**Tracked survey vehicle with metal detector**

**Who needs it and why**
- Survey crews search fields, verges and building plots for buried metal. Walking lanes by hand is slow, and finds are plotted badly.
- They want a radio-controlled tracked vehicle that carries an induction detector and logs each find. It is not for ground with live explosives.

**Search**
- Lane at least 400 mm wide; a find is signalled before the vehicle passes over it.
- Search head set by hand between 120 and 170 mm above ground.
- The head gives way to rising ground and to side knocks.
- The head also fits our hand-held shaft: 16 mm gap, 8 mm cross pin.
- Position and heading logged, also at a standstill. Work after dark.

**Driving**
- At least 0.9 m/s; climbs 30 degrees and holds there with power off.
- Ground pressure at most 7 kPa. Stones of 50 mm pass underneath.
- Survives 3 g landings on one end.
- 24 V, 700 W rated drive power, 2 hours' running. Uses our 5 A chargers with two-contact M16 plugs.

**Size and mass**
- At most 850 mm wide (gates), 1,450 mm long and 800 mm high.
- 60 kg, for a two-person lift.

**Surroundings and safety**
- Rain, mud, full sun, -10 to 40 °C.
- A stop button on the vehicle, a stop on the handset and a lost radio link each stop it. Restart only on command (ISO 13850).

**Volume and cost**
- 20 a year.
- Production cost at most €12,000; one-off tooling at most €3,000.

**How we make things**
- We are a small field-robot builder with machining, sheet-metal, welding, electronics and assembly benches. Regular suppliers cover moulding, casting, printing, gears, rubber, coating and catalogue parts.

## Design

**1. What the ground asks of the drives**

I size loads at 70 kg, above the target, to be safe.
- Slope: 70 × 9.81 × (sin 30° + 0.1 cos 30°) = 403 N. On two sprockets of 130 mm pitch radius that is 26 N m each.
- Turning on the spot, with a friction of 0.7 and 34 N of rolling drag a side: (0.7 × 687 × 0.561 / (4 × 0.65) + 34) × 0.13 = 18 N m each.
- Landing on one end at 3 g: 70 × 9.81 × 3 / 2 = 1,030 N per wheel.

**2. Search head in front, drives at the rear**

A head under the belly would sit against the aluminium floor, and a towed one would signal a find only after the vehicle had passed over it. So it goes in front, its centre 271 mm ahead of the nose plate. Moving it 150 mm further out would still fit 1,450 mm, but would lengthen the lever on its plastic mount by more than half. Motors and gearboxes go to the rear; the front wheels are plastic idlers.

**3. Tracks 110 mm wide**

Contact is 561 × 110 mm a side, so 687 N gives 5.6 kPa. Tracks of 150 mm would still pass the gate at 840 mm and give 4.1 kPa, but would add over 3 kg. The belt is bought, fabric-reinforced rubber with 38 pitches of 51 mm.

**4. A worm gearmotor lying along each wall**

Motor, brake and encoder are 196 mm long. In line with the axle, only 39 mm would remain to the vehicle's middle for a gearbox. A 40:1 worm box turns the motor forward instead. It costs efficiency, taken as 0.7.
- Rated: 1.11 N m × 40 × 0.7 = 31 N m, against 26. Peak at 40 A is 68 N m.
- 75 rpm × 0.816 m = 1.02 m/s.
- The 1 N m brake holds 40 N m at the sprocket; the slope pulls 22.

**5. Track loads stay off the gearbox's bearings**

The 25 mm C45 shaft runs in two 6205 bearings in a housing on the wall, whose four screws end in the gearbox casing. The landing load, a peak track pull of 68 / 0.13 = 523 N and an assumed 270 N of pretension give √(1,030² + 793²) = 1.3 kN at the sprocket, 37.5 mm outside the outer bearing. That bearing sees 2.6 kN, against a static rating of 7.8 kN. The gearbox pilot floats in a 70.5 mm bore, so the shaft centres it.

The sprocket has 16 polyethylene teeth between two aluminium rings. Its gaps reach 16 mm deeper than the lugs, and windows in the inner ring let soil out.

**6. Rigid wheels on a stiffened wall**

Four road wheels and two idlers run on fixed 7075 axles, without springs. A 1,030 N landing gives 28 MPa where the 25 mm journal begins, against a yield of some 500. Tilting the axle's 40 mm foot takes 1,030 × 80 / 20 = 4.1 kN of screw force, against the 34 kN proof load of an M10 (class 8.8).

A 4 mm side wall would flex under that moment, so a 6 mm doubler backs it and is welded to floor, bulkhead and cross members. Wall stress is estimated at 70 MPa, still to be tested. Beside welds 5052 may yield at 65 MPa, so the doubler must be sized for those.

The hull's bottom is 70 mm above firm ground. Its end slopes are 25 mm high; at 35 mm the rear one would cut 2 mm into the gearbox. The floor lies 1.5 mm below the road axles' inner washers, so the doubler's weld to the floor is left out for 30 mm under each of these axles. Cross members 15 mm high carry battery and equipment.

Each idler has 10 mm of take-up, enough for 1% track growth, and 20 mm of slack for fitting.

**7. A mount the coil cannot see**

Rail, carriage, jaw and clamp are nylon, and so are the lock screw and clamp bolt. The three M5 screws that hold the rail and its cap to the nose plate are steel. The carriage slides 94 mm. The jaw hinges up 30° when ground lifts the coil, and the coil can slip 20° sideways between rubber washers.

The nose plate is 66 mm behind the coil, and about 35 mm at full swivel. The detector board subtracts the hull's signal: an estimated 4.5 to 8.4 µH, with 8.7 µH of range, still to be tested. That margin is too thin for an estimate: the board needs more range.

**8. Supply, stopping and position**

- 24 V × 30 Ah = 720 Wh, which allows a 360 W average for two hours.
- Stop button, radio fail-safe and a self-holding relay sit in series before contactor and brakes.
- Two satellite antennas 686 mm apart give heading at a standstill.

**9. Making 20 a year without moulds**

The €3,000 tooling limit rules out moulded wheels and die-cast housings.
- Hull sheets, cover, rings, tray and antenna arms: laser-cut 5052, bent where needed. Cross members: 25 mm 6063 angle, sawn to length and one leg sawn down to 15 mm. Hull and cover are welded, so seams stay open to the torch. The drive bore is finished after welding.
- Wheels and sprocket cores: HDPE, turned; sprocket gaps milled.
- Axles, shafts, hubs and housings: turned; axle flats and shaft keyways are milled, and the hub's keyway is broached.
- Rail, carriage, jaw, clamp and detector case: PA12, powder printed.
- Coil shell: ABS plate, routed, with channels open below.
- Bought: tracks, gearmotors, bearings, seals, battery, driver, contactor, radio, receiver, lamps and coil windings.

**10. Leads**

- Motor power leads rise above the equipment and cross to the motor on each side.
- The cover loom has a loop, so the cover can be lifted and unplugged.
- The coil lead rises past the left front lamp and lies in a tied loop on the cover, which takes up its spare length. It ends in an M12 plug.

**11. Order of assembly**

1. Press the nuts into the cross members; weld, bore and coat the hull; set its rivet nuts.
2. Bolt on axles and tension blocks, slackened.
3. Lower the gearmotors through the deck; add shaft cartridges and hubs.
4. Lay sprocket and wheels inside each track, slide the set on together, bolt and tension it.
5. Fit equipment plate, rear-wall fittings, battery and wiring.
6. Build up the cover, plug it in and fasten it with four screws.
7. Fit rail, carriage and coil.

For service, the coil lead is unplugged from the control box, and the same four screws open battery and electronics. Track tension is also set from inside.

**12. Check against the brief**

- Lane 400 mm: likely missed, to be tested. The coil is 460 wide and lies ahead of the vehicle, but its windings overlap along the direction of travel, so it senses best in a narrow middle strip. Windings and ears must turn by 90° within the present outline, on a new cross spine, to lay the strip across the lane; the hull's signal must then be estimated anew. The tracks span 760 mm, so they run on ground outside the lane.
- Find signalled first: to be tested. At full speed the detector has 271 mm, or 0.27 s, before the nose plate reaches a find.
- Head height 120 to 170 mm: met, 101 to 195.
- Head gives way: 30° up and 20° sideways; to be tested. Beyond 20° it meets a stop, whose load on the jaw must be worked out.
- Hand-held shaft: met, 16 mm gap and 8.2 mm hole.
- Position and heading: to be tested. The control box masks part of the front antenna's sky; if heading suffers, its arm must be raised.
- Work after dark: four lamps, two at each end; to be tested.
- Speed: met, 1.02 m/s at rated motor speed.
- 30° climb and hold: met on torque; grip to be tested.
- Ground pressure: met, 5.6 kPa on average on soft ground.
- 50 mm stones: met, 70 mm clearance on firm ground, and 70 − 18 = 52 mm where the 18 mm cleats sink in fully. A hull bottom at 60 mm would leave only 42 mm there.
- 3 g landing: axles (28 MPa) and shafts have margin, the shafts with 1,300 × 37.5 / 1,534 = 32 MPa in bending, 50 with torque, against some 300. Hull: likely missed beside its welds, an estimated 70 MPa against 65; it needs a stronger doubler, then a test.
- 24 V and 700 W: met, 2 × 350 W. Two hours: to be tested at a 360 W average; missed at rated power, 30 Ah / 36 A = 0.8 h, which needs a larger battery.
- Charger: met, M16 two-contact socket for 10 A, against 5 A.
- Width 760 and height 715 mm: met. Length is 1,274 mm, and about 1,290 with the coil swivelled: met.
- Mass 60 kg: missed, about 68.2 kg. Tracks, gearmotors and battery alone are 27 kg. It needs a third person or a ramp. The battery must lift out for carrying (68.2 − 6.6 = 61.6 kg), and another 1.6 kg, plus what doubler, brake release and cooling add, come off wheels and hull, without losing landing strength.
- Weather: seals and vent fitted; rain, mud and cold to be tested. Heat: missed. The closed hull has no fan, so motor current is cut back from 50 °C inside. Hard work at 40 °C will be slowed. The motors' heat must be led out of the hull, by cooling sized for the 30° climb at 40 °C in full sun.
- Stops and restart: circuit provided; to be tested to ISO 13850.
- Volume: met by processes without dedicated moulds.
- Cost and tooling: not costed; quotes must show both before release. Laser-cut sheet, turned wheels, printed nylon and catalogue drives serve them.

Two more points are open: the tracks have no recoil spring, so a trapped stone loads the axles directly. That load must be worked out, and a spring fitted if the axles need it. The brakes have no hand release, so a dead vehicle must be dragged or carried. They need one that works from outside and grips again when let go; whether the tracks then roll through the worm gears must be tested.

**13. Not yet in the model that follows**

- Hold up its release: brake release, lighter lift, turned windings, detector range, stronger doubler, cooling.
- For the buyer: may the 60 kg be counted without the battery? What average power do the two hours assume? May the tracks cross unsearched ground?

design.py (build123d, millimetres) builds the pieces and their assembly, and ends with product, the parts list, where each made piece names the folder of its shop programs. Its other words: bodies: what moves as one, the first standing still; joins: how the copies of a body hold; joints: a tree, each at 0 in the pose drawn; after: joints that move first; holds_by: the pair that keeps a setting, or hand, or load; stops: copies that meet at the end of a range; couples: gears, screws, belts and cables; rolls: how it runs on the floor; cables: drawn only; order: each copy with the way it comes from, and how far; show: about six seconds of the product at work; comes_out: pulls right out; along: threaded on before the wire is fixed; yearly: how many are made in a year; spec: the ratings, loads, sizes and flows of such a product; drives: what moves each axis; tools: tool points with their payload; unit: two parts of one bought reducer or screw. Part 1 of 4:

FILE: design.py
"""Tracked, radio-controlled survey vehicle with a metal detector. The coil end is the front (-x); the left side is -y."""
import functools
import math

from build123d import *


LEFT, RIGHT = SIDES = (-1, 1)
FRONT, REAR = ENDS = (-1, 1)
UP = (Align.CENTER, Align.CENTER, Align.MIN)
DOWN = (Align.CENTER, Align.CENTER, Align.MAX)
CLEAR = {3: 3.4, 4: 4.5, 5: 5.5, 6: 6.6, 8: 9, 10: 11}  # clearance holes
COARSE = {3: 0.5, 4: 0.7, 5: 0.8, 6: 1, 8: 1.25, 10: 1.5}  # thread pitches
CLINCH = {4: (5.4, 7.9), 5: (6.4, 8.7)}  # self-clinching nuts: hole, body
INSERT = {4: (5, 8)}  # heat-set brass inserts: diameter, length
RIVET_NUT = {5: (7, 10, 1), 6: (9, 13, 1.5)}  # hole, head's diameter, head's thickness
SEAL_T, SEAL_FITTED = 1, 0.8  # flat rubber seals under panel fittings
BONDED_T = 1  # sealing washers under the screws that pass through hull and cover
LEAD_IN, CLOSE_M10 = 0.5, 10.5
EDGE_BREAK = 0.3  # chamfer on the open cut edges of deck, side walls and cover frame

# ---- Track and axles. "OUT" is a distance from the vehicle's middle plane.
PITCH, PITCHES, TEETH = 51, 38, 16
TRACK_W, TRACK_OUT, BELT_T = 110, 325, 8
CLEAT_H, CLEAT_FOOT, CLEAT_TOP, CLEAT_PADS, RIDGE_W, RIDGE_H = 18, 28, 19, 5, 4, 1.5
LUG_H, LUG_FOOT, LUG_TIP, LUG_W, LUG_CORNER = 28, 30, 8, 42, 3
PITCH_R = TEETH * PITCH / math.tau
AXLE_X = (PITCHES - TEETH) * PITCH / 4
IDLER_D, ROAD_D, WHEEL_W, GROOVE_W = 250, 130, 84, 48
IDLER_CORE_D, ROAD_CORE_D, WHEEL_BORE = 122, 68, 38
AXLE_Z = CLEAT_H + BELT_T + IDLER_D / 2
ROAD_Z = CLEAT_H + BELT_T + ROAD_D / 2
ROAD_X = (-68, 84)
WHEEL_IN, WHEEL_OUT = TRACK_OUT - WHEEL_W / 2, TRACK_OUT + WHEEL_W / 2
BEARING_BORE, BEARING_D, BEARING_W = 25, 52, 15  # 6205-2RS
# Polyethylene grows 0.22 more than a bearing in 30 K of sun. A corrugated tolerance ring, squeezed by 0.5 on the diameter, keeps the grip
GRIP_RING_BORE, GRIP_RING_D, GRIP_RING_W, WHEEL_SEAT_D, WHEEL_RELIEF_D = 51.97, 54, 14, 53.92, 46
SPACER_D, SPACER_BORE = 32, 25.2
END_WASHER_D, END_WASHER_T = 30, 2.5  # ISO 7093 M10

# ---- Hull
HULL_OUT, WALL_T, DOUBLER_T, TUB_T, DECK_T = 245, 4, 6, 3, 3
WALL_IN = HULL_OUT - WALL_T
DOUBLER_IN = WALL_IN - DOUBLER_T
HULL_FRONT, HULL_REAR, HULL_TOP = -327, 355, 337
HULL_BOTTOM, KNEE, TUB_INSET, TUB_R = 70, 25, 3, 4
FLOOR_Z = HULL_BOTTOM + TUB_INSET + TUB_T / 2
REAR_FACE = HULL_REAR - TUB_INSET + TUB_T / 2
DECK_Z, DECK_R, NOSE_X, NOSE_BOTTOM = HULL_TOP + DECK_T, 4, -367, 100
SPARE_HOLE, SPARE_D = (52, 178), 8
DOUBLER_H, DOUBLER_DISC_D, DOUBLER_NOSE = 42, 120, (64, 90)  # the nose, round the idler's slot: height, length
SILL_X, SILL_H, TAB_W, DOUBLER_R = (-140, 130), 28, 80, 8  # the doubler's foot on the floor
MEMBER, MEMBER_H, MEMBER_T, MEMBER_HOLE_X, MEMBER_HOLE_Y = 25, 15, 3, 14, 116
TRAY_MEMBERS, PLATE_MEMBERS = (-125, -15), (42, 262)
SHELF_Z = FLOOR_Z + MEMBER_H
PANEL_Z, STOP_Y, ISOLATOR_Y, CHARGE_Y, VENT_Y = 285, 0, -90, 80, 150  # fittings in the rear wall
STOP_STEM_D, STOP_DEPTH, CHARGE_PINS = 18.04, 47, 7.6
PANEL_HOLES = {STOP_Y: 22.3, ISOLATOR_Y: 22.3, CHARGE_Y: 16.2, VENT_Y: 12.2}

# ---- Stub axles and track tension
SPIGOT_D, SPIGOT_HOLE, SPIGOT_L = 20, 20.2, 9.5
SLOT_COVER, SLOT_COVER_T, SLOT_SPACER_T, SLOT_GASKET_T = (92, 54), 2, 2, 3
IDLER_SEAT = SLOT_SPACER_T + SLOT_COVER_T  # from the wall to the idler axle's foot
TONGUE_W, TONGUE_L, SLOT_W, BLOCK_GROOVE, BLOCK_GROOVE_W = 17, 16, 17.3, 2.5, 17.2  # the idler axle's flats run in the wall and key the block
FOOT_D, FOOT_L, FOOT_CONE, FOOT_FLATS, COLLAR_D = 40, 10, 4, 36, 32
FOOT_RING, FOOT_GROOVE = (27, 2), (3, 1.5)  # O-ring: bore, cord; its groove: width, depth
COLLAR_L, JOURNAL_L = WHEEL_IN - HULL_OUT, WHEEL_W - 0.5
AXLE_THREAD, AXLE_DRILL = 26, 32
TAKE_UP, SLACKEN = 10, 20  # the take-up follows a track that has grown by 1%
BLOCK_T, BLOCK_FRONT, BLOCK_REAR, BLOCK_WINDOW = 26, -18, 64, (16, 46, 20)  # so thick that a socket clears the doubler; window: from, to, height
JACK_OUT, JACK_L, JACK_LUG_X, JACK_LUG_T, JACK_LUG_L, JACK_HOLE = DOUBLER_IN - BLOCK_T / 2, 70, -183, 10, 26, 10.3

# ---- Sprocket
CORE_W, RING_T, RING_D, BOSS_D, BOSS_PROUD, RECESS_D = 46, 3, 238, 158, 6, 118
RING_PCD, HUB_PCD, HUB_BOLT_ANGLE, TOOTH_ANGLE = 194, 90, 39, 87
GAP_ROOT_R, GAP_ROOT_W, GAP_TIP_W, GAP_CORNER = 81, 15, 28, 6  # 16 deeper than the lugs reach
GAP_BELLY_R, GAP_BELLY_W, TOOTH_CORNER = 117, 35, 2  # a tooth drives at the lug's foot; the belly clears the lug's tip as it swings in and out
RELIEF_R = 110  # so far out the tooth gaps are open towards the hull
WEB_IN, WEB_OUT, CAVITY_D, CORE_BORE, HUB_PLATE_T = 7, 23, 130, 45.2, 3  # from the track's middle

# ---- Drive
HUB_D, HUB_BORE, HUB_FLANGE_T, HUB_BOSS_D, HUB_L, HUB_PILOT_L = 112, 25.02, 14, 45, 29, 3
HUB_OUT = TRACK_OUT + WEB_IN + HUB_PILOT_L
HOUSING_FLANGE_D, HOUSING_FLANGE_T, HOUSING_D, HOUSING_L, HOUSING_PILOT_L = 108, 10, 66, 60, 5
HOUSING_SEAT_D, HOUSING_BORE, PILOT_PLAY, DRIVE_BEARINGS = 51.98, 46, 0.08, (242, 280)
HOUSING_RING = (98, 2)  # O-ring in the flange: bore, cord; its groove is that of the axles' feet
SEAL_D, SEAL_W, SEAL_OUT, SLEEVE_BORE, SLEEVE_CONE = 35, 7, 297, 25.04, 3
SLEEVE_RING, SLEEVE_RECESS = (25, 1.5), (27.4, 2.1)  # O-ring: bore, cord; its recess: diameter, length
DRIVE_SPACER_L = DRIVE_BEARINGS[1] - DRIVE_BEARINGS[0] - BEARING_W
SLEEVE_L = HUB_OUT - HUB_L - DRIVE_BEARINGS[1] - BEARING_W
SHAFT_IN, SHAFT_COLLAR_D, SHAFT_COLLAR_L = 170, 31, 4
SHAFT_L = HUB_OUT - 0.5 - SHAFT_IN
KEY_W, KEY_H, KEY_SUNK, KEYWAY_TO = 8, 7, 4, 15.8  # DIN 6885 A 8 x 7
KEYS = {50: 203, 25: 320}  # length: middle
GEARBOX_W, GEARBOX_HALF, GEARBOX_PCD, GEARBOX_PILOT_D, WORM_Z = 87, 60, 85, 70, 50  # size 050 worm gearbox
GEARBOX_OUT, GEARBOX_THREAD, RATIO = DOUBLER_IN - GEARBOX_W / 2, 12, 40
GEARBOX_FEET, GEARBOX_PILOT_L, GEARBOX_FLOAT, KEYWAY_PLAY = [(-46, -46), (46, -46)], 2.5, 0.5, 0.07  # its pilot floats in the doubler, so that the shaft centres it
MOTOR_D, MOTOR_FACE, MOTOR_L, BRAKE_L, ENCODER_L, ROTOR_SHAFT_D = 84, 80, 150, 28, 18, 12

# ---- Battery and equipment
BATTERY, BATTERY_X, BATTERY_POSTS = (166, 196, 170), -70, 70
THIN, THIN_R = 3, 3  # brackets and trays: thickness, inside radius
TRAY_HALF, TRAY_LIP, STRAP_W, PAD_T, PAD_FITTED = 128, 22, 25, 10, 7
STRAP_LEG = BATTERY[1] / 2 + 1 + THIN / 2
BATTERY_Z = SHELF_Z + THIN
BATTERY_TOP = BATTERY_Z + BATTERY[2]
PLATE_T, PLATE_X, PLATE_HALF, MOUNT_T = 3, (28, 305), 132, 4
PLATE_Z = SHELF_Z + PLATE_T
DRIVER_AT, DRIVER_HOLES = (245, 20), (80, 64)
CONTACTOR_AT, CONTACTOR_HOLES = (185, -80), 60
FUSE_AT, FUSE_HOLES = (98, -65), 74
AUXILIARY_FUSE_AT, CHARGE_FUSE_AT, PRECHARGE_FUSE_AT, BRANCH_HOLES, BRANCH_BODY = (140, -36), (107, -102), (250, -52), 42, (26, 16, 14)
BOARD_AT, BOARD, BOARD_HOLES, BOARD_T, STANDOFF_L = (108, 48), (150, 110), (140, 100), 1.6, 10
BOARD_Z = SHELF_Z + STANDOFF_L
# Each lead has a plug that fits only its own header; the two signal sockets, for the left and the right motor, have one pin-out
SOCKETS = {"Power socket": [(-45, -44)], "Contactor socket": [(-5, -44)], "Precharge socket": [(50, 44)], "Signal socket": [(22, -44), (22, 44)],
           "Driver socket": [(50, -44)], "Stop socket": [(-24, -44)], "Loom socket": [(-26, 42)]}
XH_PITCH, XH_PINS = 2.5, {"Contactor socket": 2, "Precharge socket": 4, "Driver socket": 5, "Signal socket": 6, "Stop socket": 7}  # JST XH
SENSE_SOCKETS = {"supply": (2, 10), "coil": (-18, 6), "display": (0, 18.5), "keypad": (0, -18.5)}  # on the back of the detector's board, seen from the panel
SOCKET_SIZES = {"Power socket": (8, 8.5, 16.5), "Loom socket": (34.8, 9.6, 20), **{name: (XH_PITCH * pins + 2.4, 5.8, 10) for name, pins in XH_PINS.items()}}

# ---- Cover
COVER_X, COVER_T, COVER_R, ROOF_Z = 10, 2, 3, 505
COVER_BASE, COVER_ROOF = (308, 226), (229, 105)  # half sizes
FRAME, FRAME_T, FRAME_OPENING, DECK_OPENING = (338, 230), 3, (293, 205), (293, 195)
GASKET_T, COVER_STOP_T = 5, 2
FRAME_Z = DECK_Z + RIVET_NUT[6][2] + COVER_STOP_T
COVER_Z = FRAME_Z + FRAME_T
COVER_H = ROOF_Z - COVER_Z
END_SLOPE, SIDE_SLOPE = (math.atan2(COVER_H, base - roof) for base, roof in zip(COVER_BASE, COVER_ROOF))
FLANGE_X, COVER_SCREW_Y = 324, 205
GLAND_HOLE, SMA_HOLE, SMA_D = 12.2, 6.5, 6.35
SMA_L, SMA_ENGAGED = 12, 6  # each antenna seats on the end of its socket, clear of the panel nut
LAMP_GLAND_DOWN, COAX_GLAND_DOWN = 140, 135
ANTENNA_X, ANTENNA_Y, ANTENNA_H, STUB_H = -200, 90, 206, 52
RADIO_X, GNSS_X, JUNCTION_X, MODULE, MODULE_HOLES = 20, 105, 185, (56, 70, 20), 86  # under the roof
MAST_Z, MAST_REACH, MAST_W, MAST_FOOT, MAST_SCREW_DOWN, MAST_SCREW_Y = 440, 343, 40, 32, 20, 10
MAST_DOWN = (ROOF_Z - MAST_Z) / math.sin(END_SLOPE)
MAST_ROOT = COVER_ROOF[0] + MAST_DOWN * math.cos(END_SLOPE)
TIE_D, TIE_X, TIE_DOWN = 17, -140, 53  # gathers the coil lead's spare length on the left side

# ---- Lamps
LAMP, LAMP_CORNER, LAMP_RIM, LAMP_FIN_H, LAMP_FACE, LAMP_UP = 116, 14, 18, 15, 13, 75
LAMP_Y, LAMP_TILT, LAMP_LUG_W, STIRRUP_W, PIVOT_H = 124, {FRONT: 24, REAR: 19}, 36, 25, 25

# ---- Detector's control box, on the roof
DETECTOR_X, DETECTOR_TILT, PANEL_H, HOOD_X = -176, 15, 56, -12
RISER_X, RISER_HALF, RISER_T = (-172, -47), 52, 8
FOOT_HOLE, DETECTOR_FEET = 12, [(x, y) for x in (29, 79) for y in (-30, 30)]
HEAD_ROWS = [(-30, 100, -42, 42), (12, 98, -42, 42), (22, 96, -36, 42)]  # depth behind the panel, width, bottom, top
TAIL_ROWS = [(20, 88, -37, 24), (60, 82, -29, 24), (100, 76, -13, 24)]
LEDGE_ROWS = [(48, 91, -29, -8), (104, 84, -13, -3)]
HEAD_ROOM = [(-31, 95, -39.5, 39.5), (11, 93, -39.5, 39.5), (19.5, 91.5, -34.3, 39.5)]
TAIL_ROOM = [(19, 83, -34.5, 21.5), (60, 77, -26.5, 21.5), (98, 71, -11.3, 21.5)]
TAIL_L, TAIL_TOP = TAIL_ROWS[-1][0], TAIL_ROWS[-1][3]
PANEL, PANEL_T, PANEL_SCREWS, PILOT_HOLE = (92.4, 78.2), 3, (80, 66), 2.3
DISPLAY, DISPLAY_UP, KEYPAD_UP, KEYPAD_SLOT_UP = (56, 30), 17, -28, -16
PANEL_OPENING, PANEL_POST, PANEL_STOP_D, FOAM_T, FOAM_FITTED = (85, 71), 12, 5, 2, 1.4  # the panel's seat, and the foam under panel and lid
HOOD_DRAIN, RISER_DRAIN_W = (30, 3.4), 5
SIDE_RECESS, SIDE_RECESS_AT = (10, 4), (46, 43.5, 24)
SENSE_BOARD, SENSE_HOLES, SENSE_DEPTH = (82, 54), (72, 40), 10
LID, LID_T, LID_DEPTH, LID_SCREWS = (72, 76), 3, 61, 60
HATCH, HATCH_RECESS = (52, 46), (60, 54, FOAM_FITTED)  # under the lid
CASE_BACK_T, SOCKET_NECK, PLUG_SEAT, PLUG_ELBOW, PLUG_TAIL = 2, 14, 3.5, 21, 26  # the coil lead's M12 connector
COIL_INLET, SUPPLY_INLET = SENSE_SOCKETS["coil"], (52, -10, 13)  # in the case's back and floor
ROOF_GLAND = (DETECTOR_X + SUPPLY_INLET[0], SUPPLY_INLET[1])

# ---- Coil, its arm and its rail
COIL_X, COIL_Z, COIL_D, COIL_LID_T, COIL_SHELL_T, COIL_EDGE_R = -638, 120, 460, 2, 20, 5
COIL_T = COIL_LID_T + COIL_SHELL_T
COIL_SEAM_Z, COIL_STEP = 9, 1  # above the seam the shell's edges stand back
RIM_W, NOTCH_X, NOTCH_ANGLE, NOTCH_R, LOBE_R, WINDOW_R = 20, 166, 62, 50, 60, 7
SPINE = [(-240, 34), (-160, 34), (-43, 46), (-26, 110), (-170, 222), (-150, 246), (68, 48), (140, 34), (240, 34)]  # with its spoke
CHANNEL_W, CHANNEL_DEPTH, WINDING_W = 12, 12, 8
WINDING_OVERLAP = 18  # here the two Ds cancel; they are shifted to their null in front of a dummy nose plate before potting
CLAMP_X, CLAMP_HOLE, GLAND_AT, EAR_PEGS, PEG_HOLE, PEG_DEPTH = 146, 8.4, (-12, -23), (-20, 35), 5.2, 6
CLAMP_D, JAW_T, JAW_W, PUCK_H, FRICTION_T, CLAMP_WASHER = 54, 20, 24, 33, 1.5, (24, 2)
RAIL_W, RAIL_DEPTH, RAIL_Z, RAIL_H, RAIL_CHAMFER, MOUTH_W = 44, 30, 88, 162, 5, 24
RAIL_FLOOR, RAIL_FOOT, RAIL_SCREWS = 11, 8, (37, 137)
TEE_W, TEE_DEPTH, TEE_H, TEE_LAND, SLIDE_PLAY = 34, 12, 80, 7.5, 0.3
CAP_Z, CAP_H, CAP_RECESS, CAP_SCREW_UP = RAIL_Z + RAIL_H, 43, (5, 36), 27  # the recess: from, to
CAP_PEGS, CAP_PEG_D, CAP_PEG_L = [(-RAIL_FLOOR / 2, s * 14) for s in SIDES], 4, 5
CAP_HOLE_D, CAP_SLOT_L = 4.4, 5.6  # the left peg locates the cap; the right one, in a slot, only keeps it from turning
ARM_W, ARM_L, ARM_Z, ARM_GAP, NECK_H = 40, 76, 115, 0.8, 60
ARM_RIDGE, ARM_H, ARM_FRONT_H = 38, 63, 51  # its top slopes down from the ridge to the front
LOCK_Z, LOCK_L, LOCK_NUT_AT, KNOB_D, KNOB_H, KNOB_FLOOR = 164, 80, 15, 30, 12, 4  # on the right side; its nut lies so far from the screw's tip
HINGE_X, HINGE_Z, HINGE_PIN_D, HINGE_SEAT_D, HINGE_BORE = -432, 152, 10.06, 10, 10.1
TONGUE_R, FORK_W, LIFT, LIFT_R, LIFT_SLOT_W = 11, 22, 30, 28, 10.5  # a second pin runs in the jaw's curved slot and ends its lift
M8_FLATS, M8_HEAD_H, M8_NUT_H, M8_THIN_H, CLAMP_NUT_H = 13, 5.3, 6.5, 4, 16
JAW_Z, JAW_REACH = COIL_Z - FRICTION_T - JAW_T, HINGE_X - COIL_X - CLAMP_X
COIL_DOWN, COIL_UP = RAIL_Z + RAIL_FOOT - ARM_Z, CAP_Z - ARM_Z - NECK_H
SWIVEL, NOSE_W, NOSE_STEPS = 20, 28, (14, 18, 24)  # the jaw's nose, ahead of the hinge: back, shoulder, tip


# ======== Sketches and planes that several pieces use
def half_section(*points):
    """The (radius, z) outline of a turned piece."""
    with BuildSketch(Plane.XZ) as section:
        Polygon(*points, align=None)
    return section.sketch


def bent_section(plane, thickness, radius, *points):
    """The section of a bent sheet, from the corners of its middle line."""
    with BuildSketch(plane) as section:
        with BuildLine():
            FilletPolyline(*points, radius=radius + thickness / 2)
        trace(line_width=thickness)
    return section.sketch


def grid(size, centre=(0, 0)):
    """The corners of a rectangle of holes."""
    return [(centre[0] + i * size[0] / 2, centre[1] + j * size[1] / 2) for i in (-1, 1) for j in (-1, 1)]


def bolt_circle(diameter, count, start=0, centre=(0, 0)):
    angles = [math.radians(start + k * 360 / count) for k in range(count)]
    return [(centre[0] + diameter / 2 * math.cos(a), centre[1] + diameter / 2 * math.sin(a)) for a in angles]


def end_face(end, down=0, y=0):
    """A plane on the cover's sloping end, so far down from the roof's edge; z points outward, y up the slope."""
    origin = (end * (COVER_ROOF[0] + down * math.cos(END_SLOPE)), y, COVER_H - down * math.sin(END_SLOPE))
    return Plane(origin, x_dir=(0, end, 0), z_dir=(end * math.sin(END_SLOPE), 0, math.cos(END_SLOPE)))


PANEL_FACE = Plane((0, 0, PANEL_H), x_dir=(0, -1, 0), z_dir=(-math.cos(math.radians(DETECTOR_TILT)), 0, math.sin(math.radians(DETECTOR_TILT))))
LID_FACE = Plane(PANEL_FACE.from_local_coords((0, TAIL_TOP, -LID_DEPTH)), x_dir=(0, -1, 0), z_dir=PANEL_FACE.y_dir)
CASE_INLETS = [Plane(SUPPLY_INLET, z_dir=(0, 0, -1)), Plane(PANEL_FACE.from_local_coords((*COIL_INLET, -TAIL_L)), x_dir=(0, 1, 0), z_dir=-PANEL_FACE.z_dir)]
LAMP_OUTLET = Plane((0, 17, -14), x_dir=(1, 0, 0), z_dir=(0, -6, -5)).location
LIPS_MIDDLE = (RAIL_DEPTH + RAIL_FLOOR + TEE_DEPTH) / 2
LOCK_SIDEWAYS = (LIPS_MIDDLE - RAIL_FLOOR + TEE_W / 2 - TEE_LAND) / 2
LOCK_TIP = Plane((LOCK_SIDEWAYS - LIPS_MIDDLE, -LOCK_SIDEWAYS, LOCK_Z - ARM_Z), x_dir=(0, 0, 1), z_dir=(-1, 1, 0))  # in the arm; z runs out through the rail's mouth to the knob
HINGE_PINS = [(HINGE_X, HINGE_Z), (HINGE_X, HINGE_Z - LIFT_R)]
LIFT_END = (LIFT_R * math.sin(math.radians(LIFT)), -LIFT_R * math.cos(math.radians(LIFT)))
COVER_SCREWS = grid((2 * FLANGE_X, 2 * COVER_SCREW_Y))
LAMP_STUDS = grid((2 * FLANGE_X, 2 * LAMP_Y))
ROOF_STUDS = [(x, s * MODULE_HOLES / 2) for x in (RADIO_X, GNSS_X, JUNCTION_X) for s in SIDES]
ROOF_SCREWS = [(DETECTOR_X + x, y) for x, y in DETECTOR_FEET]
ROOF_SOCKETS = [(ANTENNA_X, y) for y in (-ANTENNA_Y, ANTENNA_Y, 0)]
RAIL_HOLES = [RAIL_Z + z for z in RAIL_SCREWS] + [CAP_Z + CAP_SCREW_UP]
GEARBOX_HOLES = bolt_circle(GEARBOX_PCD, 4, 45)
RING_HOLES = bolt_circle(RING_PCD, TEETH)
HUB_HOLES = bolt_circle(HUB_PCD, 4, HUB_BOLT_ANGLE)
TRAY_SCREWS = [(x, s * MEMBER_HOLE_Y) for x in TRAY_MEMBERS for s in SIDES]
PLATE_SCREWS = [(x, s * MEMBER_HOLE_Y) for x in PLATE_MEMBERS for s in SIDES]
TWO_HOLE_UNITS = {CONTACTOR_AT: CONTACTOR_HOLES, FUSE_AT: FUSE_HOLES, AUXILIARY_FUSE_AT: BRANCH_HOLES, CHARGE_FUSE_AT: BRANCH_HOLES, PRECHARGE_FUSE_AT: BRANCH_HOLES}
UNIT_STUDS = grid(DRIVER_HOLES, DRIVER_AT) + [(x + e * pitch / 2, y) for (x, y), pitch in TWO_HOLE_UNITS.items() for e in ENDS]


# ======== Hull: a welded aluminium box. Wall and doubler lie in their own x-y plane, y being the height.
def make_side_wall():
    with BuildPart() as wall:
        with BuildSketch():
            Polygon((HULL_FRONT, HULL_TOP), (HULL_FRONT, HULL_BOTTOM + KNEE + 2), (HULL_FRONT + KNEE + 2, HULL_BOTTOM), (HULL_REAR - KNEE - 2, HULL_BOTTOM),
                    (HULL_REAR, HULL_BOTTOM + KNEE + 2), (HULL_REAR, HULL_TOP), align=None)
            with Locations(SPARE_HOLE):
                Circle(SPARE_D / 2, mode=Mode.SUBTRACT)
            add(axle_openings(GEARBOX_PILOT_D), mode=Mode.SUBTRACT)
        extrude(amount=WALL_T)
    return wall.part


def axle_openings(drive_bore):
    with BuildSketch() as openings:
        with Locations((-AXLE_X + (SLACKEN - TAKE_UP) / 2, AXLE_Z)):
            SlotCenterToCenter(SLACKEN + TAKE_UP, SPIGOT_HOLE)
            Rectangle(SLACKEN + TAKE_UP + 2 * SPIGOT_HOLE, SLOT_W, mode=Mode.INTERSECT)
        with Locations(*[(x, ROAD_Z) for x in ROAD_X]):
            Circle(SPIGOT_HOLE / 2)
        with Locations((AXLE_X, AXLE_Z)):
            Circle(drive_bore / 2)
            with Locations(*GEARBOX_HOLES, *GEARBOX_FEET):
                Circle(CLEAR[8] / 2)
    return openings.sketch


def make_doubler():
    """Carries the axles. It is welded to bulkhead, floor and cross members as well as to the wall, so that no axle bends the wall alone"""
    front, disc, nose, beam = HULL_FRONT + TUB_INSET + TUB_T / 2, DOUBLER_DISC_D / 2, DOUBLER_NOSE[0] / 2, DOUBLER_H / 2
    neck = front + DOUBLER_NOSE[1]
    window = ROAD_X[1] - ROAD_X[0] - TAB_W, AXLE_Z - beam - FLOOR_Z - SILL_H
    with BuildPart() as doubler:
        with BuildSketch():
            Polygon((front, AXLE_Z + nose), (front, AXLE_Z - nose), (neck, AXLE_Z - nose), (neck + 30, AXLE_Z - beam),
                    (ROAD_X[0] - TAB_W / 2, AXLE_Z - beam), (SILL_X[0], FLOOR_Z + SILL_H), (SILL_X[0], FLOOR_Z), (SILL_X[1], FLOOR_Z), (ROAD_X[1] + TAB_W / 2, AXLE_Z - beam),
                    (AXLE_X - disc, AXLE_Z - beam), (AXLE_X - disc, FLOOR_Z), (AXLE_X + disc - KNEE, FLOOR_Z), (AXLE_X + disc, FLOOR_Z + KNEE), (AXLE_X + disc, AXLE_Z),
                    (AXLE_X, AXLE_Z + beam), (neck + 30, AXLE_Z + beam), (neck, AXLE_Z + nose), align=None)
            with Locations((AXLE_X, AXLE_Z)):
                Circle(disc)
            with Locations((sum(ROAD_X) / 2, FLOOR_Z + SILL_H + window[1] / 2)):
                RectangleRounded(*window, DOUBLER_R, mode=Mode.SUBTRACT)
            add(axle_openings(GEARBOX_PILOT_D + GEARBOX_FLOAT), mode=Mode.SUBTRACT)
        extrude(amount=DOUBLER_T)
    return doubler.part


def make_tub():  # front bulkhead, floor and rear wall
    front, rear, floor = HULL_FRONT + TUB_INSET, HULL_REAR - TUB_INSET, HULL_BOTTOM + TUB_INSET
    with BuildPart() as tub:
        extrude(bent_section(Plane.XZ, TUB_T, TUB_R, (front, HULL_TOP), (front, floor + KNEE), (front + KNEE, floor), (rear - KNEE, floor),
                             (rear, floor + KNEE), (rear, HULL_TOP)), WALL_IN, both=True)
        with BuildSketch(Plane.YZ.offset(REAR_FACE)):
            for y, diameter in PANEL_HOLES.items():
                with Locations((y, PANEL_Z)):
                    Circle(diameter / 2)
        extrude(amount=-TUB_T, mode=Mode.SUBTRACT)
    return tub.part


def make_deck():  # with the nose plate, which stands clear of the bulkhead and is open at its sides
    top, nose, lip = HULL_TOP + DECK_T / 2, NOSE_X + DECK_T / 2, NOSE_BOTTOM + DECK_T / 2
    with BuildPart() as deck:
        extrude(bent_section(Plane.XZ, DECK_T, DECK_R, (HULL_REAR, top), (nose, top), (nose, lip), (HULL_FRONT, lip)), HULL_OUT, both=True)
        with BuildSketch(Plane.XY.offset(HULL_TOP)):
            with Locations((COVER_X, 0)):
                RectangleRounded(2 * DECK_OPENING[0], 2 * DECK_OPENING[1], 20)
                with Locations(*COVER_SCREWS):
                    Circle(RIVET_NUT[6][0] / 2)
        extrude(amount=DECK_T, mode=Mode.SUBTRACT)
        with BuildSketch(Plane.YZ.offset(NOSE_X)):
            with Locations(*[(0, z) for z in RAIL_HOLES]):
                Circle(RIVET_NUT[5][0] / 2)
        extrude(amount=DECK_T, mode=Mode.SUBTRACT)
    return deck.part


def make_cross_member():
    with BuildPart() as member:
        with BuildSketch(Plane.XZ):
            Polygon((0, 0), (MEMBER, 0), (MEMBER, MEMBER_T), (MEMBER_T, MEMBER_T), (MEMBER_T, MEMBER_H), (0, MEMBER_H), align=None)
        extrude(amount=DOUBLER_IN, both=True)
        with Locations(*[(MEMBER_HOLE_X, s * MEMBER_HOLE_Y) for s in SIDES]):
            Hole(CLINCH[5][0] / 2)
    return member.part


def make_jack_lug():
    with BuildPart() as lug:
        with BuildSketch() as plan:
            with Locations((-BLOCK_T / 2, 0)):
                Rectangle(JACK_LUG_L, DOUBLER_H - 10, align=(Align.MIN, Align.CENTER))
            fillet(plan.vertices().group_by(Axis.X)[-1], 6)
            Circle(JACK_HOLE / 2, mode=Mode.SUBTRACT)
        extrude(amount=JACK_LUG_T)
    return lug.part


# ======== Running gear. Round pieces have z along their axle, pointing away from the hull.
def make_track():
    """Endless fabric-reinforced rubber belt: scalloped cleats outside with a low ridge between each two, a row of drive lugs inside."""
    with BuildPart() as tread:  # one pitch; y = 0 is the belt's inner face
        with BuildSketch() as cleat:
            Polygon((-CLEAT_FOOT / 2, BELT_T / 2), (CLEAT_FOOT / 2, BELT_T / 2), (CLEAT_TOP / 2, BELT_T + CLEAT_H), (-CLEAT_TOP / 2, BELT_T + CLEAT_H), align=None)
            fillet(cleat.vertices().group_by(Axis.Y)[-1], 2.5)
        extrude(amount=TRACK_W / 2, both=True)
        with BuildSketch(Plane.YZ):
            with Locations((BELT_T + CLEAT_H + 3, 0)), GridLocations(0, TRACK_W / CLEAT_PADS, 1, CLEAT_PADS - 1):
                RegularPolygon(7, 4)
        extrude(amount=CLEAT_FOOT, both=True, mode=Mode.SUBTRACT)
        with BuildSketch(Plane.XZ.offset(-BELT_T / 2)):
            Rectangle(LUG_FOOT + 2, LUG_W)
        with BuildSketch(Plane.XZ.offset(LUG_H)):
            Rectangle(LUG_TIP, LUG_W - 6)
        loft()
        fillet(tread.edges().group_by(Axis.Y)[0].group_by(SortBy.LENGTH)[-1], LUG_CORNER)
    with BuildPart() as track:
        with BuildSketch():
            SlotCenterToCenter(2 * AXLE_X, IDLER_D + 2 * BELT_T)
            SlotCenterToCenter(2 * AXLE_X, IDLER_D, mode=Mode.SUBTRACT)
        extrude(amount=TRACK_W / 2, both=True)
        with Locations(*[along_track(k) for k in range(PITCHES)]):
            add(tread.part)
        with Locations(*[along_track(k + 0.5) for k in range(PITCHES)]), Locations((0, BELT_T)):
            Box(RIDGE_W, 2 * RIDGE_H, TRACK_W)
    return track.part


def along_track(k):
    """The place of lug k on the belt's inner face; lug 0 lies in the sprocket, half a pitch behind its top tooth."""
    wrap, straight = math.pi * PITCH_R, 2 * AXLE_X
    run = math.radians(90 - TOOTH_ANGLE + 180 / TEETH) * PITCH_R + k * PITCH
    half, run = divmod(run, wrap + straight)
    return Rot(0, 0, 180 * half) * Pos(AXLE_X - max(run - wrap, 0), 0) * Rot(0, 0, -math.degrees(min(run, wrap) / PITCH_R)) * Pos(0, IDLER_D / 2)


def wheel(diameter, core):
    """Two discs on one core, with the groove for the lugs between them and a bearing seat in each face."""
    rim, seat, bore, face, flank = diameter / 2, WHEEL_SEAT_D / 2, WHEEL_BORE / 2, WHEEL_W / 2, GROOVE_W / 2
    half = [(bore, face - BEARING_W - 1), (WHEEL_RELIEF_D / 2, face - BEARING_W - 1), (WHEEL_RELIEF_D / 2, face - BEARING_W), (seat, face - BEARING_W), (seat, face - LEAD_IN), (seat + LEAD_IN, face),
            (rim - 1, face), (rim, face - 1), (rim, flank), (core / 2, flank)]
    with BuildPart() as body:
        revolve(half_section(*half, *[(r, -z) for r, z in reversed(half)]), Axis.Z)
    return body.part


def make_idler():
    return wheel(IDLER_D, IDLER_CORE_D)


def make_road_wheel():
    return wheel(ROAD_D, ROAD_CORE_D)


def ring_groove(size):
    """For an O-ring in a face: it is squeezed by 25% and fills 70%."""
    with BuildSketch() as groove:
        Circle((sum(size) + FOOT_GROOVE[0]) / 2)
        Circle((sum(size) - FOOT_GROOVE[0]) / 2, mode=Mode.SUBTRACT)
    return groove.sketch


def axle(spigot_length, collar):
    """z = 0 under its foot. Both ends are tapped M10."""
    tip, spigot, journal, c = collar + JOURNAL_L, SPIGOT_D / 2, BEARING_BORE / 2, LEAD_IN
    with BuildPart() as blank:
        revolve(half_section((0, -spigot_length), (spigot - c, -spigot_length), (spigot, c - spigot_length), (spigot, 0), (FOOT_D / 2, 0), (FOOT_D / 2, FOOT_L), (COLLAR_D / 2, FOOT_L + FOOT_CONE),
                             (COLLAR_D / 2, collar), (journal, collar), (journal, tip - c), (journal - c, tip), (0, tip)), Axis.Z)
        for end in (Plane.XY.offset(tip), Plane((0, 0, -spigot_length), z_dir=(0, 0, -1))):
            with Locations(end):
                Hole(10 / 2, AXLE_THREAD)
                Hole(8.5 / 2, AXLE_DRILL)
        extrude(ring_groove(FOOT_RING), FOOT_GROOVE[1], mode=Mode.SUBTRACT)
    return blank.part


def make_stub_axle():  # with flats for a 36 mm spanner
    with BuildPart() as stub:
        add(axle(SPIGOT_L, COLLAR_L))
        with GridLocations(FOOT_FLATS + 10, 0, 2, 1):
            Box(10, FOOT_D, FOOT_L + FOOT_CONE, align=UP, mode=Mode.SUBTRACT)
    return stub.part


def make_idler_axle():
    with BuildPart() as stub:
        add(axle(TONGUE_L, COLLAR_L - IDLER_SEAT))
        with GridLocations(0, TONGUE_W + 10, 1, 2):
            Box(SPIGOT_D, 10, TONGUE_L, align=DOWN, mode=Mode.SUBTRACT)
    return stub.part


def tongue_hole():
    with BuildSketch() as hole:
        Circle(SPIGOT_HOLE / 2)
        Rectangle(2 * SPIGOT_HOLE, SLOT_W, mode=Mode.INTERSECT)
    return hole.sketch


def make_slot_cover():  # travels with the idler axle and presses its gasket over the wall's slot
    with BuildPart() as shield:
        with BuildSketch():
            RectangleRounded(*SLOT_COVER, 8)
            add(tongue_hole(), mode=Mode.SUBTRACT)
        extrude(amount=SLOT_COVER_T)
    return shield.part


def make_slot_spacer():  # carries the axle's clamping force past the gasket
    with BuildPart() as disc:
        with BuildSketch():
            Circle(FOOT_D / 2)
            add(tongue_hole(), mode=Mode.SUBTRACT)
        extrude(amount=SLOT_SPACER_T)
    return disc.part


def make_slot_gasket():  # squeezed by a third
    with BuildPart() as gasket:
        with BuildSketch():
            RectangleRounded(*SLOT_COVER, 8)
            Circle(FOOT_D / 2 + 0.25, mode=Mode.SUBTRACT)
        extrude(amount=SLOT_GASKET_T)
    return gasket.part


def spacer(length):
    with BuildPart() as tube:
        Cylinder(SPACER_D / 2, length, align=UP)
        Hole(SPACER_BORE / 2)
    return tube.part


def make_wheel_spacer():
    return spacer(WHEEL_W - 2 * BEARING_W)


def make_drive_spacer():
    return spacer(DRIVE_SPACER_L)


def make_tension_block():  # origin on the idler's axis; z = 0 slides on the doubler
    start, end, height = BLOCK_WINDOW
    with BuildPart() as block:
        with BuildSketch():
            with Locations(((BLOCK_FRONT + BLOCK_REAR) / 2, 0)):
                RectangleRounded(BLOCK_REAR - BLOCK_FRONT, DOUBLER_H - 2, 4)
            with Locations(((start + end) / 2, 0)):
                RectangleRounded(end - start, height, 4.5, mode=Mode.SUBTRACT)
            Circle(CLOSE_M10 / 2, mode=Mode.SUBTRACT)
        extrude(amount=BLOCK_T)
        with Locations(((BLOCK_FRONT + end) / 2 - 5, 0)):
            Box(end - BLOCK_FRONT, BLOCK_GROOVE_W, BLOCK_GROOVE, align=UP, mode=Mode.SUBTRACT)
        with Locations(Plane((BLOCK_REAR, 0, BLOCK_T / 2), z_dir=(1, 0, 0))):
            Hole(10 / 2, BLOCK_REAR - end + 1)
    return block.part


def make_sprocket_core():
    """Sixteen teeth between two bosses that centre the rings; z = 0 is the track's middle, and a tooth lies on +x."""
    face, boss, back, front = CORE_W / 2, BOSS_D / 2, -CORE_W / 2 - RING_T, CORE_W / 2 + RING_T + BOSS_PROUD
    with BuildPart() as core:
        revolve(half_section((CORE_BORE / 2, WEB_IN), (CAVITY_D / 2, WEB_IN), (CAVITY_D / 2, back), (boss - LEAD_IN, back), (boss, back + LEAD_IN), (boss, -face),
                             (IDLER_D / 2, -face), (IDLER_D / 2, face), (boss, face), (boss, front - LEAD_IN), (boss - LEAD_IN, front), (RECESS_D / 2 + LEAD_IN, front),
                             (RECESS_D / 2, front - LEAD_IN), (RECESS_D / 2, WEB_OUT), (CORE_BORE / 2, WEB_OUT)), Axis.Z)
        with BuildSketch():
            with PolarLocations(0, TEETH, 180 / TEETH):
                add(tooth_gap())
            with Locations(*RING_HOLES):
                Circle(CLEAR[6] / 2)
            with Locations(*HUB_HOLES):
                Circle(CLOSE_M10 / 2)
        extrude(amount=face, both=True, mode=Mode.SUBTRACT)
        fillet(core.edges(Select.LAST).filter_by(Axis.Z).group_by(SortBy.DISTANCE)[-1], TOOTH_CORNER)
    return core.part


def tooth_gap():
    half = [(GAP_ROOT_R, GAP_ROOT_W / 2), (GAP_BELLY_R, GAP_BELLY_W / 2), (IDLER_D / 2 + 1, GAP_TIP_W / 2)]
    with BuildSketch() as gap:
        Polygon(*[(x, -y) for x, y in half], *reversed(half), align=None)
        fillet(gap.vertices().filter_by(lambda v: v.X < IDLER_D / 2), GAP_CORNER)
    return gap.sketch


def make_sprocket_ring():  # outboard of the teeth; it guides the lugs
    with BuildPart() as guide:
        Cylinder(RING_D / 2, RING_T, align=UP)
        Hole(BOSS_D / 2 + 0.25)
        with Locations(*RING_HOLES):
            Hole(CLEAR[6] / 2)
    return guide.part


def make_relief_ring():  # inboard of the teeth; the lugs push soil and stones out through its windows
    with BuildSketch() as windows:
        with PolarLocations(0, TEETH, 180 / TEETH):
            add(tooth_gap())
            with Locations((GAP_ROOT_R, 0)):
                Rectangle(2 * GAP_CORNER, GAP_ROOT_W + 2)
        Circle(RELIEF_R, mode=Mode.INTERSECT)
        fillet(windows.vertices().filter_by(lambda v: math.hypot(v.X, v.Y) > RELIEF_R - 1), GAP_CORNER)
    with BuildPart() as guide:
        add(make_sprocket_ring())
        extrude(windows.sketch, RING_T, mode=Mode.SUBTRACT)
    return guide.part


def make_hub_plate():
    with BuildPart() as plate:
        Cylinder(RECESS_D / 2 - 0.5, HUB_PLATE_T, align=UP)
        with Locations(*HUB_HOLES):
            Hole(CLEAR[10] / 2)
    return plate.part


def make_drive_hub():  # z = 0 bears on the seal sleeve
    face, boss, bore, c = HUB_L - HUB_PILOT_L, HUB_BOSS_D / 2, HUB_BORE / 2, LEAD_IN
    with BuildPart() as hub:
        revolve(half_section((bore + c, 0), (boss, 0), (boss, face - HUB_FLANGE_T), (HUB_D / 2, face - HUB_FLANGE_T), (HUB_D / 2, face), (boss, face), (boss, HUB_L - c),
                             (boss - c, HUB_L), (bore, HUB_L), (bore, c)), Axis.Z)
        Box(KEYWAY_TO, KEY_W, HUB_L, align=(Align.MIN, Align.CENTER, Align.MIN), mode=Mode.SUBTRACT)
        with Locations(*HUB_HOLES):
            Hole(10 / 2)
    return hub.part


def make_drive_shaft():  # z = 0 at its end in the gearbox
    r, shoulder, c = BEARING_BORE / 2, DRIVE_BEARINGS[0] - SHAFT_IN, LEAD_IN
    with BuildPart() as shaft:
        revolve(half_section((0, 0), (r - c, 0), (r, c), (r, shoulder - SHAFT_COLLAR_L), (SHAFT_COLLAR_D / 2, shoulder - SHAFT_COLLAR_L), (SHAFT_COLLAR_D / 2, shoulder),
                             (r, shoulder), (r, SHAFT_L - c), (r - c, SHAFT_L), (0, SHAFT_L)), Axis.Z)
        with BuildSketch(Plane.YZ.offset(r - KEY_SUNK)):
            for length, middle in KEYS.items():
                with Locations((0, middle - SHAFT_IN)):
                    SlotOverall(length, KEY_W, rotation=90)
        extrude(amount=KEY_SUNK, mode=Mode.SUBTRACT)
        with Locations((0, 0, SHAFT_L)):
            Hole(10 / 2, AXLE_THREAD)
            Hole(8.5 / 2, AXLE_DRILL)
    return shaft.part


def make_seal_sleeve():  # the seal's running face; its small end bears on the inner ring alone
    with BuildPart() as sleeve:
        revolve(half_section((SLEEVE_BORE / 2, 0), (SPACER_D / 2, 0), (SEAL_D / 2, SLEEVE_CONE), (SEAL_D / 2, SLEEVE_L - LEAD_IN), (SEAL_D / 2 - LEAD_IN, SLEEVE_L),
                             (SLEEVE_BORE / 2, SLEEVE_L)), Axis.Z)
        with Locations((0, 0, SLEEVE_L)):  # for the O-ring that closes the gap along the shaft
            Hole(SLEEVE_RECESS[0] / 2, SLEEVE_RECESS[1])
    return sleeve.part


def make_bearing_housing():  # z = 0 on the side wall
    seat, pilot, back, c = HOUSING_SEAT_D / 2, (GEARBOX_PILOT_D - PILOT_PLAY) / 2, -HOUSING_PILOT_L, LEAD_IN
    inner, outer = DRIVE_BEARINGS[0] + BEARING_W - HULL_OUT, DRIVE_BEARINGS[1] - HULL_OUT
    with BuildPart() as housing:
        revolve(half_section((seat + c, back), (pilot - c, back), (pilot, back + c), (pilot, 0),
                             (HOUSING_FLANGE_D / 2, 0), (HOUSING_FLANGE_D / 2, HOUSING_FLANGE_T), (HOUSING_D / 2, HOUSING_FLANGE_T),
                             (HOUSING_D / 2, HOUSING_L - c), (HOUSING_D / 2 - c, HOUSING_L), (seat + c, HOUSING_L), (seat, HOUSING_L - c),
                             (seat, outer), (HOUSING_BORE / 2, outer), (HOUSING_BORE / 2, inner), (seat, inner), (seat, back + c)), Axis.Z)
        with Locations(*GEARBOX_HOLES):
            Hole(CLEAR[8] / 2)
        extrude(ring_groove(HOUSING_RING), FOOT_GROOVE[1], mode=Mode.SUBTRACT)
    return housing.part


# ======== Battery bay and equipment plate
def make_battery_tray():
    half = BATTERY[0] / 2 + THIN_R + THIN / 2
    with BuildPart() as tray:
        extrude(bent_section(Plane.XZ, THIN, THIN_R, (-half, TRAY_LIP), (-half, THIN / 2), (half, THIN / 2), (half, TRAY_LIP)), TRAY_HALF, both=True)
        with Locations(*[(x - BATTERY_X, y) for x, y in TRAY_SCREWS]):
            Hole(CLEAR[5] / 2)
    return tray.part


def make_battery_strap():
    leg, top = STRAP_LEG, BATTERY[2] + PAD_FITTED + THIN / 2
    with BuildPart() as strap:
        extrude(bent_section(Plane.YZ, THIN, THIN_R, (-TRAY_HALF, THIN / 2), (-leg, THIN / 2), (-leg, top), (leg, top), (leg, THIN / 2), (TRAY_HALF, THIN / 2)), STRAP_W / 2, both=True)
        with Locations(*[(0, s * MEMBER_HOLE_Y) for s in SIDES]):
            Hole(CLEAR[5] / 2)
    return strap.part


def make_battery_pad():
    with BuildPart() as pad:
        with BuildSketch():
            RectangleRounded(STRAP_W, BATTERY[1] - 16, 3)
        extrude(amount=PAD_T)
    return pad.part


def make_equipment_plate():
    with BuildPart() as plate:
        with BuildSketch():
            with Locations((sum(PLATE_X) / 2, 0)):
                RectangleRounded(PLATE_X[1] - PLATE_X[0], 2 * PLATE_HALF, 8)
            with Locations((BOARD_AT[0] + 30, -PLATE_HALF + 10), (BOARD_AT[0] + 30, PLATE_HALF - 10)), GridLocations(45, 0, 4, 1):  # for cable ties
                SlotOverall(16, 5, mode=Mode.SUBTRACT)
        extrude(amount=PLATE_T)
        for places, diameter in ((PLATE_SCREWS, CLEAR[5]), (UNIT_STUDS, 4), (grid(BOARD_HOLES, BOARD_AT), 4.2)):
            with Locations(*places):
                Hole(diameter / 2)
    return plate.part


def circuit_board(size, holes):
    with BuildPart() as board:
        Box(*size, BOARD_T, align=UP)
        with Locations(*grid(holes)):
            Hole(3.2 / 2)
    return board.part


def make_control_board():
    with BuildPart() as board:
        add(circuit_board(BOARD, BOARD_HOLES))
        with Locations(*SOCKETS["Power socket"]), GridLocations(3.96, 0, 2, 1):  # pins of the JST VH header
            Hole(1.7 / 2)
    return board.part


def make_detector_board():
    return circuit_board(SENSE_BOARD, SENSE_HOLES)


# ======== Cover: one blank with four sloping panels, welded shut at its corners and all round to a flat frame
def make_cover():
    outer = COVER_R + COVER_T
    slopes = (END_SLOPE, SIDE_SLOPE)
    flat = [half - outer * math.tan(slope / 2) for half, slope in zip(COVER_ROOF, slopes)]
    centre_z, relief = COVER_H - outer, 1.5
    with BuildPart() as cover:
        with BuildSketch(Plane.XY.offset(COVER_H - COVER_T)):
            Rectangle(2 * flat[0], 2 * flat[1])
            with GridLocations(2 * flat[0], 2 * flat[1], 2, 2):
                Circle(relief, mode=Mode.SUBTRACT)
        extrude(amount=COVER_T)
        for quarter in range(4):
            turn, this, beside = Rot(0, 0, 90 * quarter), quarter % 2, 1 - quarter % 2
            slope, span = slopes[this], flat[beside] - relief
            with BuildSketch(Plane(turn * Plane.YZ.offset(flat[this]).location)):
                with Locations((0, COVER_H - COVER_T / 2)):
                    Rectangle(2 * span, COVER_T)
            revolve(axis=Axis((flat[this], 0, centre_z), (0, 1, 0)).located(turn), revolution_arc=math.degrees(slope))
            top = centre_z + COVER_R * math.cos(slope)  # the panel's inner face, from the bend down to the frame
            seam = [(flat[beside] + COVER_R * math.sin(slopes[beside]) + (centre_z + COVER_R * math.cos(slopes[beside]) - z) / math.tan(slopes[beside]) - 0.15,
                     (z - top) / math.sin(slope)) for z in (top - 3, 0)]
            inside = Plane((flat[this] + COVER_R * math.sin(slope), 0, top), x_dir=(0, 1, 0), z_dir=(math.sin(slope), 0, math.cos(slope)))
            with BuildSketch(Plane(turn * inside.location)):
                Polygon((-span, 0), *[(-x, y) for x, y in seam], *reversed(seam), (span, 0), align=None)
            extrude(amount=COVER_T)
        for places, diameter in ((ROOF_SOCKETS, SMA_HOLE), (ROOF_SCREWS, CLEAR[4]), (ROOF_STUDS, 4), ([ROOF_GLAND], GLAND_HOLE)):
            with Locations(*[(x - COVER_X, y, COVER_H) for x, y in places]):
                Hole(diameter / 2, COVER_T)
        for end in ENDS:
            with Locations(end_face(end, COAX_GLAND_DOWN), *[end_face(end, LAMP_GLAND_DOWN, s * LAMP_Y) for s in SIDES]):
                Hole(GLAND_HOLE / 2, COVER_T + 1)
            with Locations(*[end_face(end, MAST_DOWN + MAST_SCREW_DOWN, s * MAST_SCREW_Y) for s in SIDES]):
                Hole(CLEAR[4] / 2, COVER_T + 1)
    return cover.part


def make_cover_frame():
    with BuildPart() as frame:
        with BuildSketch():
            RectangleRounded(2 * FRAME[0], 2 * FRAME[1], 4)
            RectangleRounded(2 * FRAME_OPENING[0], 2 * FRAME_OPENING[1], 20, mode=Mode.SUBTRACT)
        extrude(amount=FRAME_T)
        with Locations(*COVER_SCREWS):
            Hole(CLEAR[6] / 2)
        with Locations(*LAMP_STUDS):
            Hole(6 / 2)
    return frame.part


def make_cover_gasket():  # squeezed by 30%, down to the stop washers on the rivet nuts
    with BuildPart() as gasket:
        with BuildSketch():
            RectangleRounded(2 * FRAME[0] - 4, 2 * FRAME[1] - 4, 4)
            RectangleRounded(2 * FRAME_OPENING[0], 2 * FRAME_OPENING[1], 20, mode=Mode.SUBTRACT)
        extrude(amount=GASKET_T)
        with Locations(*COVER_SCREWS):
            Hole(14 / 2)
    return gasket.part


def make_lamp_stirrup():
    ear = (LAMP_LUG_W + THIN) / 2
    with BuildPart() as stirrup:
        extrude(bent_section(Plane.YZ, THIN, THIN_R, (-ear, PIVOT_H + STIRRUP_W), (-ear, THIN / 2), (ear, THIN / 2), (ear, PIVOT_H + STIRRUP_W)), STIRRUP_W / 2, both=True)
        Hole(CLEAR[6] / 2)
        with BuildSketch(Plane.XZ):
            with Locations((0, PIVOT_H)):
                Rectangle(2 * STIRRUP_W, 2 * STIRRUP_W, align=(Align.CENTER, Align.MIN))
                Circle(STIRRUP_W / 2, mode=Mode.SUBTRACT)
                Circle(CLEAR[6] / 2)
        extrude(amount=LAMP_LUG_W, both=True, mode=Mode.SUBTRACT)
    return stirrup.part


def make_antenna_arm():  # origin on the cover's end face, level with the arm's underside
    reach, slope = MAST_REACH - MAST_ROOT, END_SLOPE
    knee = (THIN / 2 * math.tan(slope / 2), THIN / 2)
    with BuildPart() as arm:
        extrude(bent_section(Plane.XZ, THIN, THIN_R, (reach + MAST_W / 2, THIN / 2), knee, (knee[0] + MAST_FOOT * math.cos(slope), knee[1] - MAST_FOOT * math.sin(slope))), MAST_W / 2, both=True)
        fillet(arm.edges().filter_by(Axis.Z).group_by(Axis.X)[-1], 12)
        with Locations((reach, 0)):
            Hole(SMA_HOLE / 2)
        with BuildSketch(Plane((0, 0, 0), x_dir=(0, 1, 0), z_dir=(math.sin(slope), 0, math.cos(slope)))):
            with Locations(*[(s * MAST_SCREW_Y, -MAST_SCREW_DOWN) for s in SIDES]):
                Circle(CLINCH[4][0] / 2)
        extrude(amount=THIN, mode=Mode.SUBTRACT)
    return arm.part

# ======== Detector's control box
def make_detector_riser():
    with BuildPart() as riser:
        with BuildSketch():
            with Locations((sum(RISER_X) / 2, 0)):
                RectangleRounded(RISER_X[1] - RISER_X[0], 2 * RISER_HALF, 5)
        extrude(amount=RISER_T)
        with Locations(*ROOF_SCREWS):
            Hole(CLEAR[4] / 2)
        with Locations(ROOF_GLAND):  # room for the gland's nut, drained to the right
            Hole(24 / 2)
            Box(RISER_DRAIN_W, 2 * RISER_HALF, RISER_T, align=(Align.CENTER, Align.MIN, Align.MIN), mode=Mode.SUBTRACT)
    return riser.part


def case_sections(rows, corner):
    sections = []
    for depth, width, bottom, top in rows:
        with BuildSketch(PANEL_FACE.offset(-depth)) as section:
            with Locations((0, (bottom + top) / 2)):
                RectangleRounded(width, top - bottom, corner)
        sections.append(section.sketch)
    return sections


def panel_posts():
    return grid((PANEL_SCREWS[0] + 2, PANEL_SCREWS[1] + 2))


def panel_opening():
    """Inside the ledge that the panel's gasket lies on"""
    with BuildSketch() as opening:
        Rectangle(*PANEL_OPENING)
        with Locations(*panel_posts()):
            RectangleRounded(PANEL_POST, PANEL_POST, 5, mode=Mode.SUBTRACT)
    return opening.sketch


def make_detector_case():
    """A head that ends in the sun hood, a tapering tail, and four feet. Panel, lid and both inlets are sealed; rain that enters the hood leaves by a slot in front of the panel's gasket."""
    seat = PANEL_FACE.offset(-PANEL_T - FOAM_FITTED)
    with BuildPart() as case:
        loft(case_sections(HEAD_ROWS, 9), ruled=True)
        loft(case_sections(TAIL_ROWS, 5))
        loft(case_sections(LEDGE_ROWS, 4))
        loft(case_sections(HEAD_ROOM, 6.5), ruled=True, mode=Mode.SUBTRACT)
        loft(case_sections(TAIL_ROOM, 2.5), mode=Mode.SUBTRACT)
        split(bisect_by=Plane.YZ.offset(HOOD_X))
        with Locations(*DETECTOR_FEET):
            Cylinder(5, 21, align=UP)
            Hole(INSERT[4][0] / 2, FOOT_HOLE)
        with Locations(SUPPLY_INLET):  # a flat seat for the gland
            Cylinder(13, 5, align=UP)
            Cylinder(10.5, 5, align=DOWN, mode=Mode.SUBTRACT)
            with Locations((0, 0, CASE_BACK_T)):
                Cylinder(10.5, 5, align=UP, mode=Mode.SUBTRACT)
        with BuildSketch(seat):  # ledge, corner posts and stops for the panel
            RectangleRounded(PANEL[0] + 3, PANEL[1] + 3, 7.5)
            add(panel_opening(), mode=Mode.SUBTRACT)
        extrude(amount=-3)
        with BuildSketch(seat), Locations(*panel_posts()):
            RectangleRounded(PANEL_POST, PANEL_POST, 5)
        extrude(amount=-8.5)
        with Locations(PANEL_FACE.offset(-PANEL_T)), Locations(*grid(PANEL_SCREWS)):
            Cylinder(PANEL_STOP_D / 2, FOAM_FITTED, align=DOWN)
            Hole(PILOT_HOLE / 2, 8)
        with Locations(seat), Locations((0, -PANEL[1] / 2)):
            Box(HOOD_DRAIN[0], 5, HOOD_DRAIN[1], align=(Align.CENTER, Align.MAX, Align.MIN), mode=Mode.SUBTRACT)
        for side in SIDES:
            with BuildSketch(Plane((SIDE_RECESS_AT[0], side * SIDE_RECESS_AT[1], SIDE_RECESS_AT[2]), x_dir=PANEL_FACE.y_dir, z_dir=(0, side, 0))):
                SlotOverall(*SIDE_RECESS)
            extrude(amount=5, mode=Mode.SUBTRACT)
        with Locations(LID_FACE):
            Box(HATCH_RECESS[0] + 4, HATCH_RECESS[1] + 4, 4, align=DOWN)
            with GridLocations(0, LID_SCREWS, 1, 2):
                Cylinder(4, 10, align=DOWN)
                Hole(PILOT_HOLE / 2, 8)
            Box(*HATCH_RECESS, align=DOWN, mode=Mode.SUBTRACT)
            Box(*HATCH, 4, align=DOWN, mode=Mode.SUBTRACT)
        with Locations(*CASE_INLETS):
            Hole(GLAND_HOLE / 2, 3)
    return case.part


def make_detector_panel():  # z = 0 is its face
    with BuildPart() as panel:
        with BuildSketch():
            RectangleRounded(*PANEL, 6.5)
            with Locations((0, DISPLAY_UP)):
                Rectangle(DISPLAY[0] + 0.6, DISPLAY[1] + 0.6, mode=Mode.SUBTRACT)
            with Locations((0, KEYPAD_SLOT_UP)):  # for the keypad's tail; the keypad seals it
                SlotOverall(12, 3, mode=Mode.SUBTRACT)
            with Locations(*grid(PANEL_SCREWS)):
                Circle(3.2 / 2, mode=Mode.SUBTRACT)
        extrude(amount=-PANEL_T)
        with Locations(Plane((0, 0, -SENSE_DEPTH), x_dir=(1, 0, 0), z_dir=(0, 0, -1))), Locations(*grid(SENSE_HOLES)):  # posts for the board
            Cylinder(3.5, SENSE_DEPTH - PANEL_T, align=DOWN)
            Hole(PILOT_HOLE / 2, SENSE_DEPTH - 1.5)
    return panel.part


def make_panel_gasket():  # squeezed by 30%, down to the case's stops
    with BuildPart() as gasket:
        with BuildSketch():
            RectangleRounded(*PANEL, 6.5)
            add(panel_opening(), mode=Mode.SUBTRACT)
            with Locations(*grid(PANEL_SCREWS)):
                Circle(PANEL_STOP_D / 2 + 0.2, mode=Mode.SUBTRACT)
        extrude(amount=FOAM_T)
    return gasket.part


def make_detector_lid():
    with BuildPart() as lid:
        with BuildSketch():
            RectangleRounded(*LID, 4)
        extrude(amount=LID_T)
        with GridLocations(0, LID_SCREWS, 1, 2):
            Hole(3.2 / 2)
    return lid.part


def make_hatch_gasket():  # squeezed by 30%
    with BuildPart() as gasket:
        with BuildSketch():
            RectangleRounded(HATCH_RECESS[0] - 0.6, HATCH_RECESS[1] - 0.6, 1)
            Rectangle(*HATCH, mode=Mode.SUBTRACT)
        extrude(amount=FOAM_T)
    return gasket.part


# ======== Rail, arm and clamp are nylon, which the coil doesn't see; only the fixings at the hull are metal. x = 0 lies on the nose plate.
def tee_section(play):
    """The rail's channel, or with play the carriage that runs in it. The lock screw bears on the land in a rear corner."""
    back, lips, wing, neck, front = -RAIL_FLOOR - play, play - RAIL_FLOOR - TEE_DEPTH, TEE_W / 2 - 2 * play, MOUTH_W / 2 - play, -RAIL_DEPTH - 2
    half = [(back, wing - TEE_LAND), (back - TEE_LAND, wing), (lips, wing), (lips, neck), (front, neck)]
    with BuildSketch() as tee:
        Polygon(*half, *[(x, -y) for x, y in reversed(half)], align=None)
    return tee.sketch


def make_rail():
    with BuildPart() as rail:
        Box(RAIL_DEPTH, RAIL_W, RAIL_H, align=(Align.MAX, Align.CENTER, Align.MIN))
        chamfer(rail.edges().filter_by(Axis.Z).group_by(Axis.X)[0], RAIL_CHAMFER)
        with BuildSketch(Plane.XY.offset(RAIL_FOOT)):
            add(tee_section(0))
        extrude(amount=RAIL_H, mode=Mode.SUBTRACT)
        with Locations((-RAIL_FLOOR - TEE_DEPTH / 2, 0, RAIL_FOOT)):  # drain
            Hole(8 / 2, RAIL_FOOT)
        with BuildSketch(Plane.XY.offset(RAIL_H)):
            with Locations(CAP_PEGS[0]):
                Circle(CAP_HOLE_D / 2)
            with Locations(CAP_PEGS[1]):
                SlotOverall(CAP_SLOT_L, CAP_HOLE_D, rotation=90)
        extrude(amount=-CAP_PEG_L - 1, mode=Mode.SUBTRACT)
        with Locations(*[Plane((-RAIL_FLOOR, 0, z), z_dir=(-1, 0, 0)) for z in RAIL_SCREWS]):
            CounterSinkHole(CLEAR[5] / 2, 11.2 / 2, RAIL_FLOOR, 90)
        with Locations(*[Plane.YZ.shift_origin((0, 0, z)) for z in RAIL_SCREWS]):  # for the rivet nuts' heads
            Hole(RIVET_NUT[5][1] / 2 + 0.3, RIVET_NUT[5][2])
    return rail.part
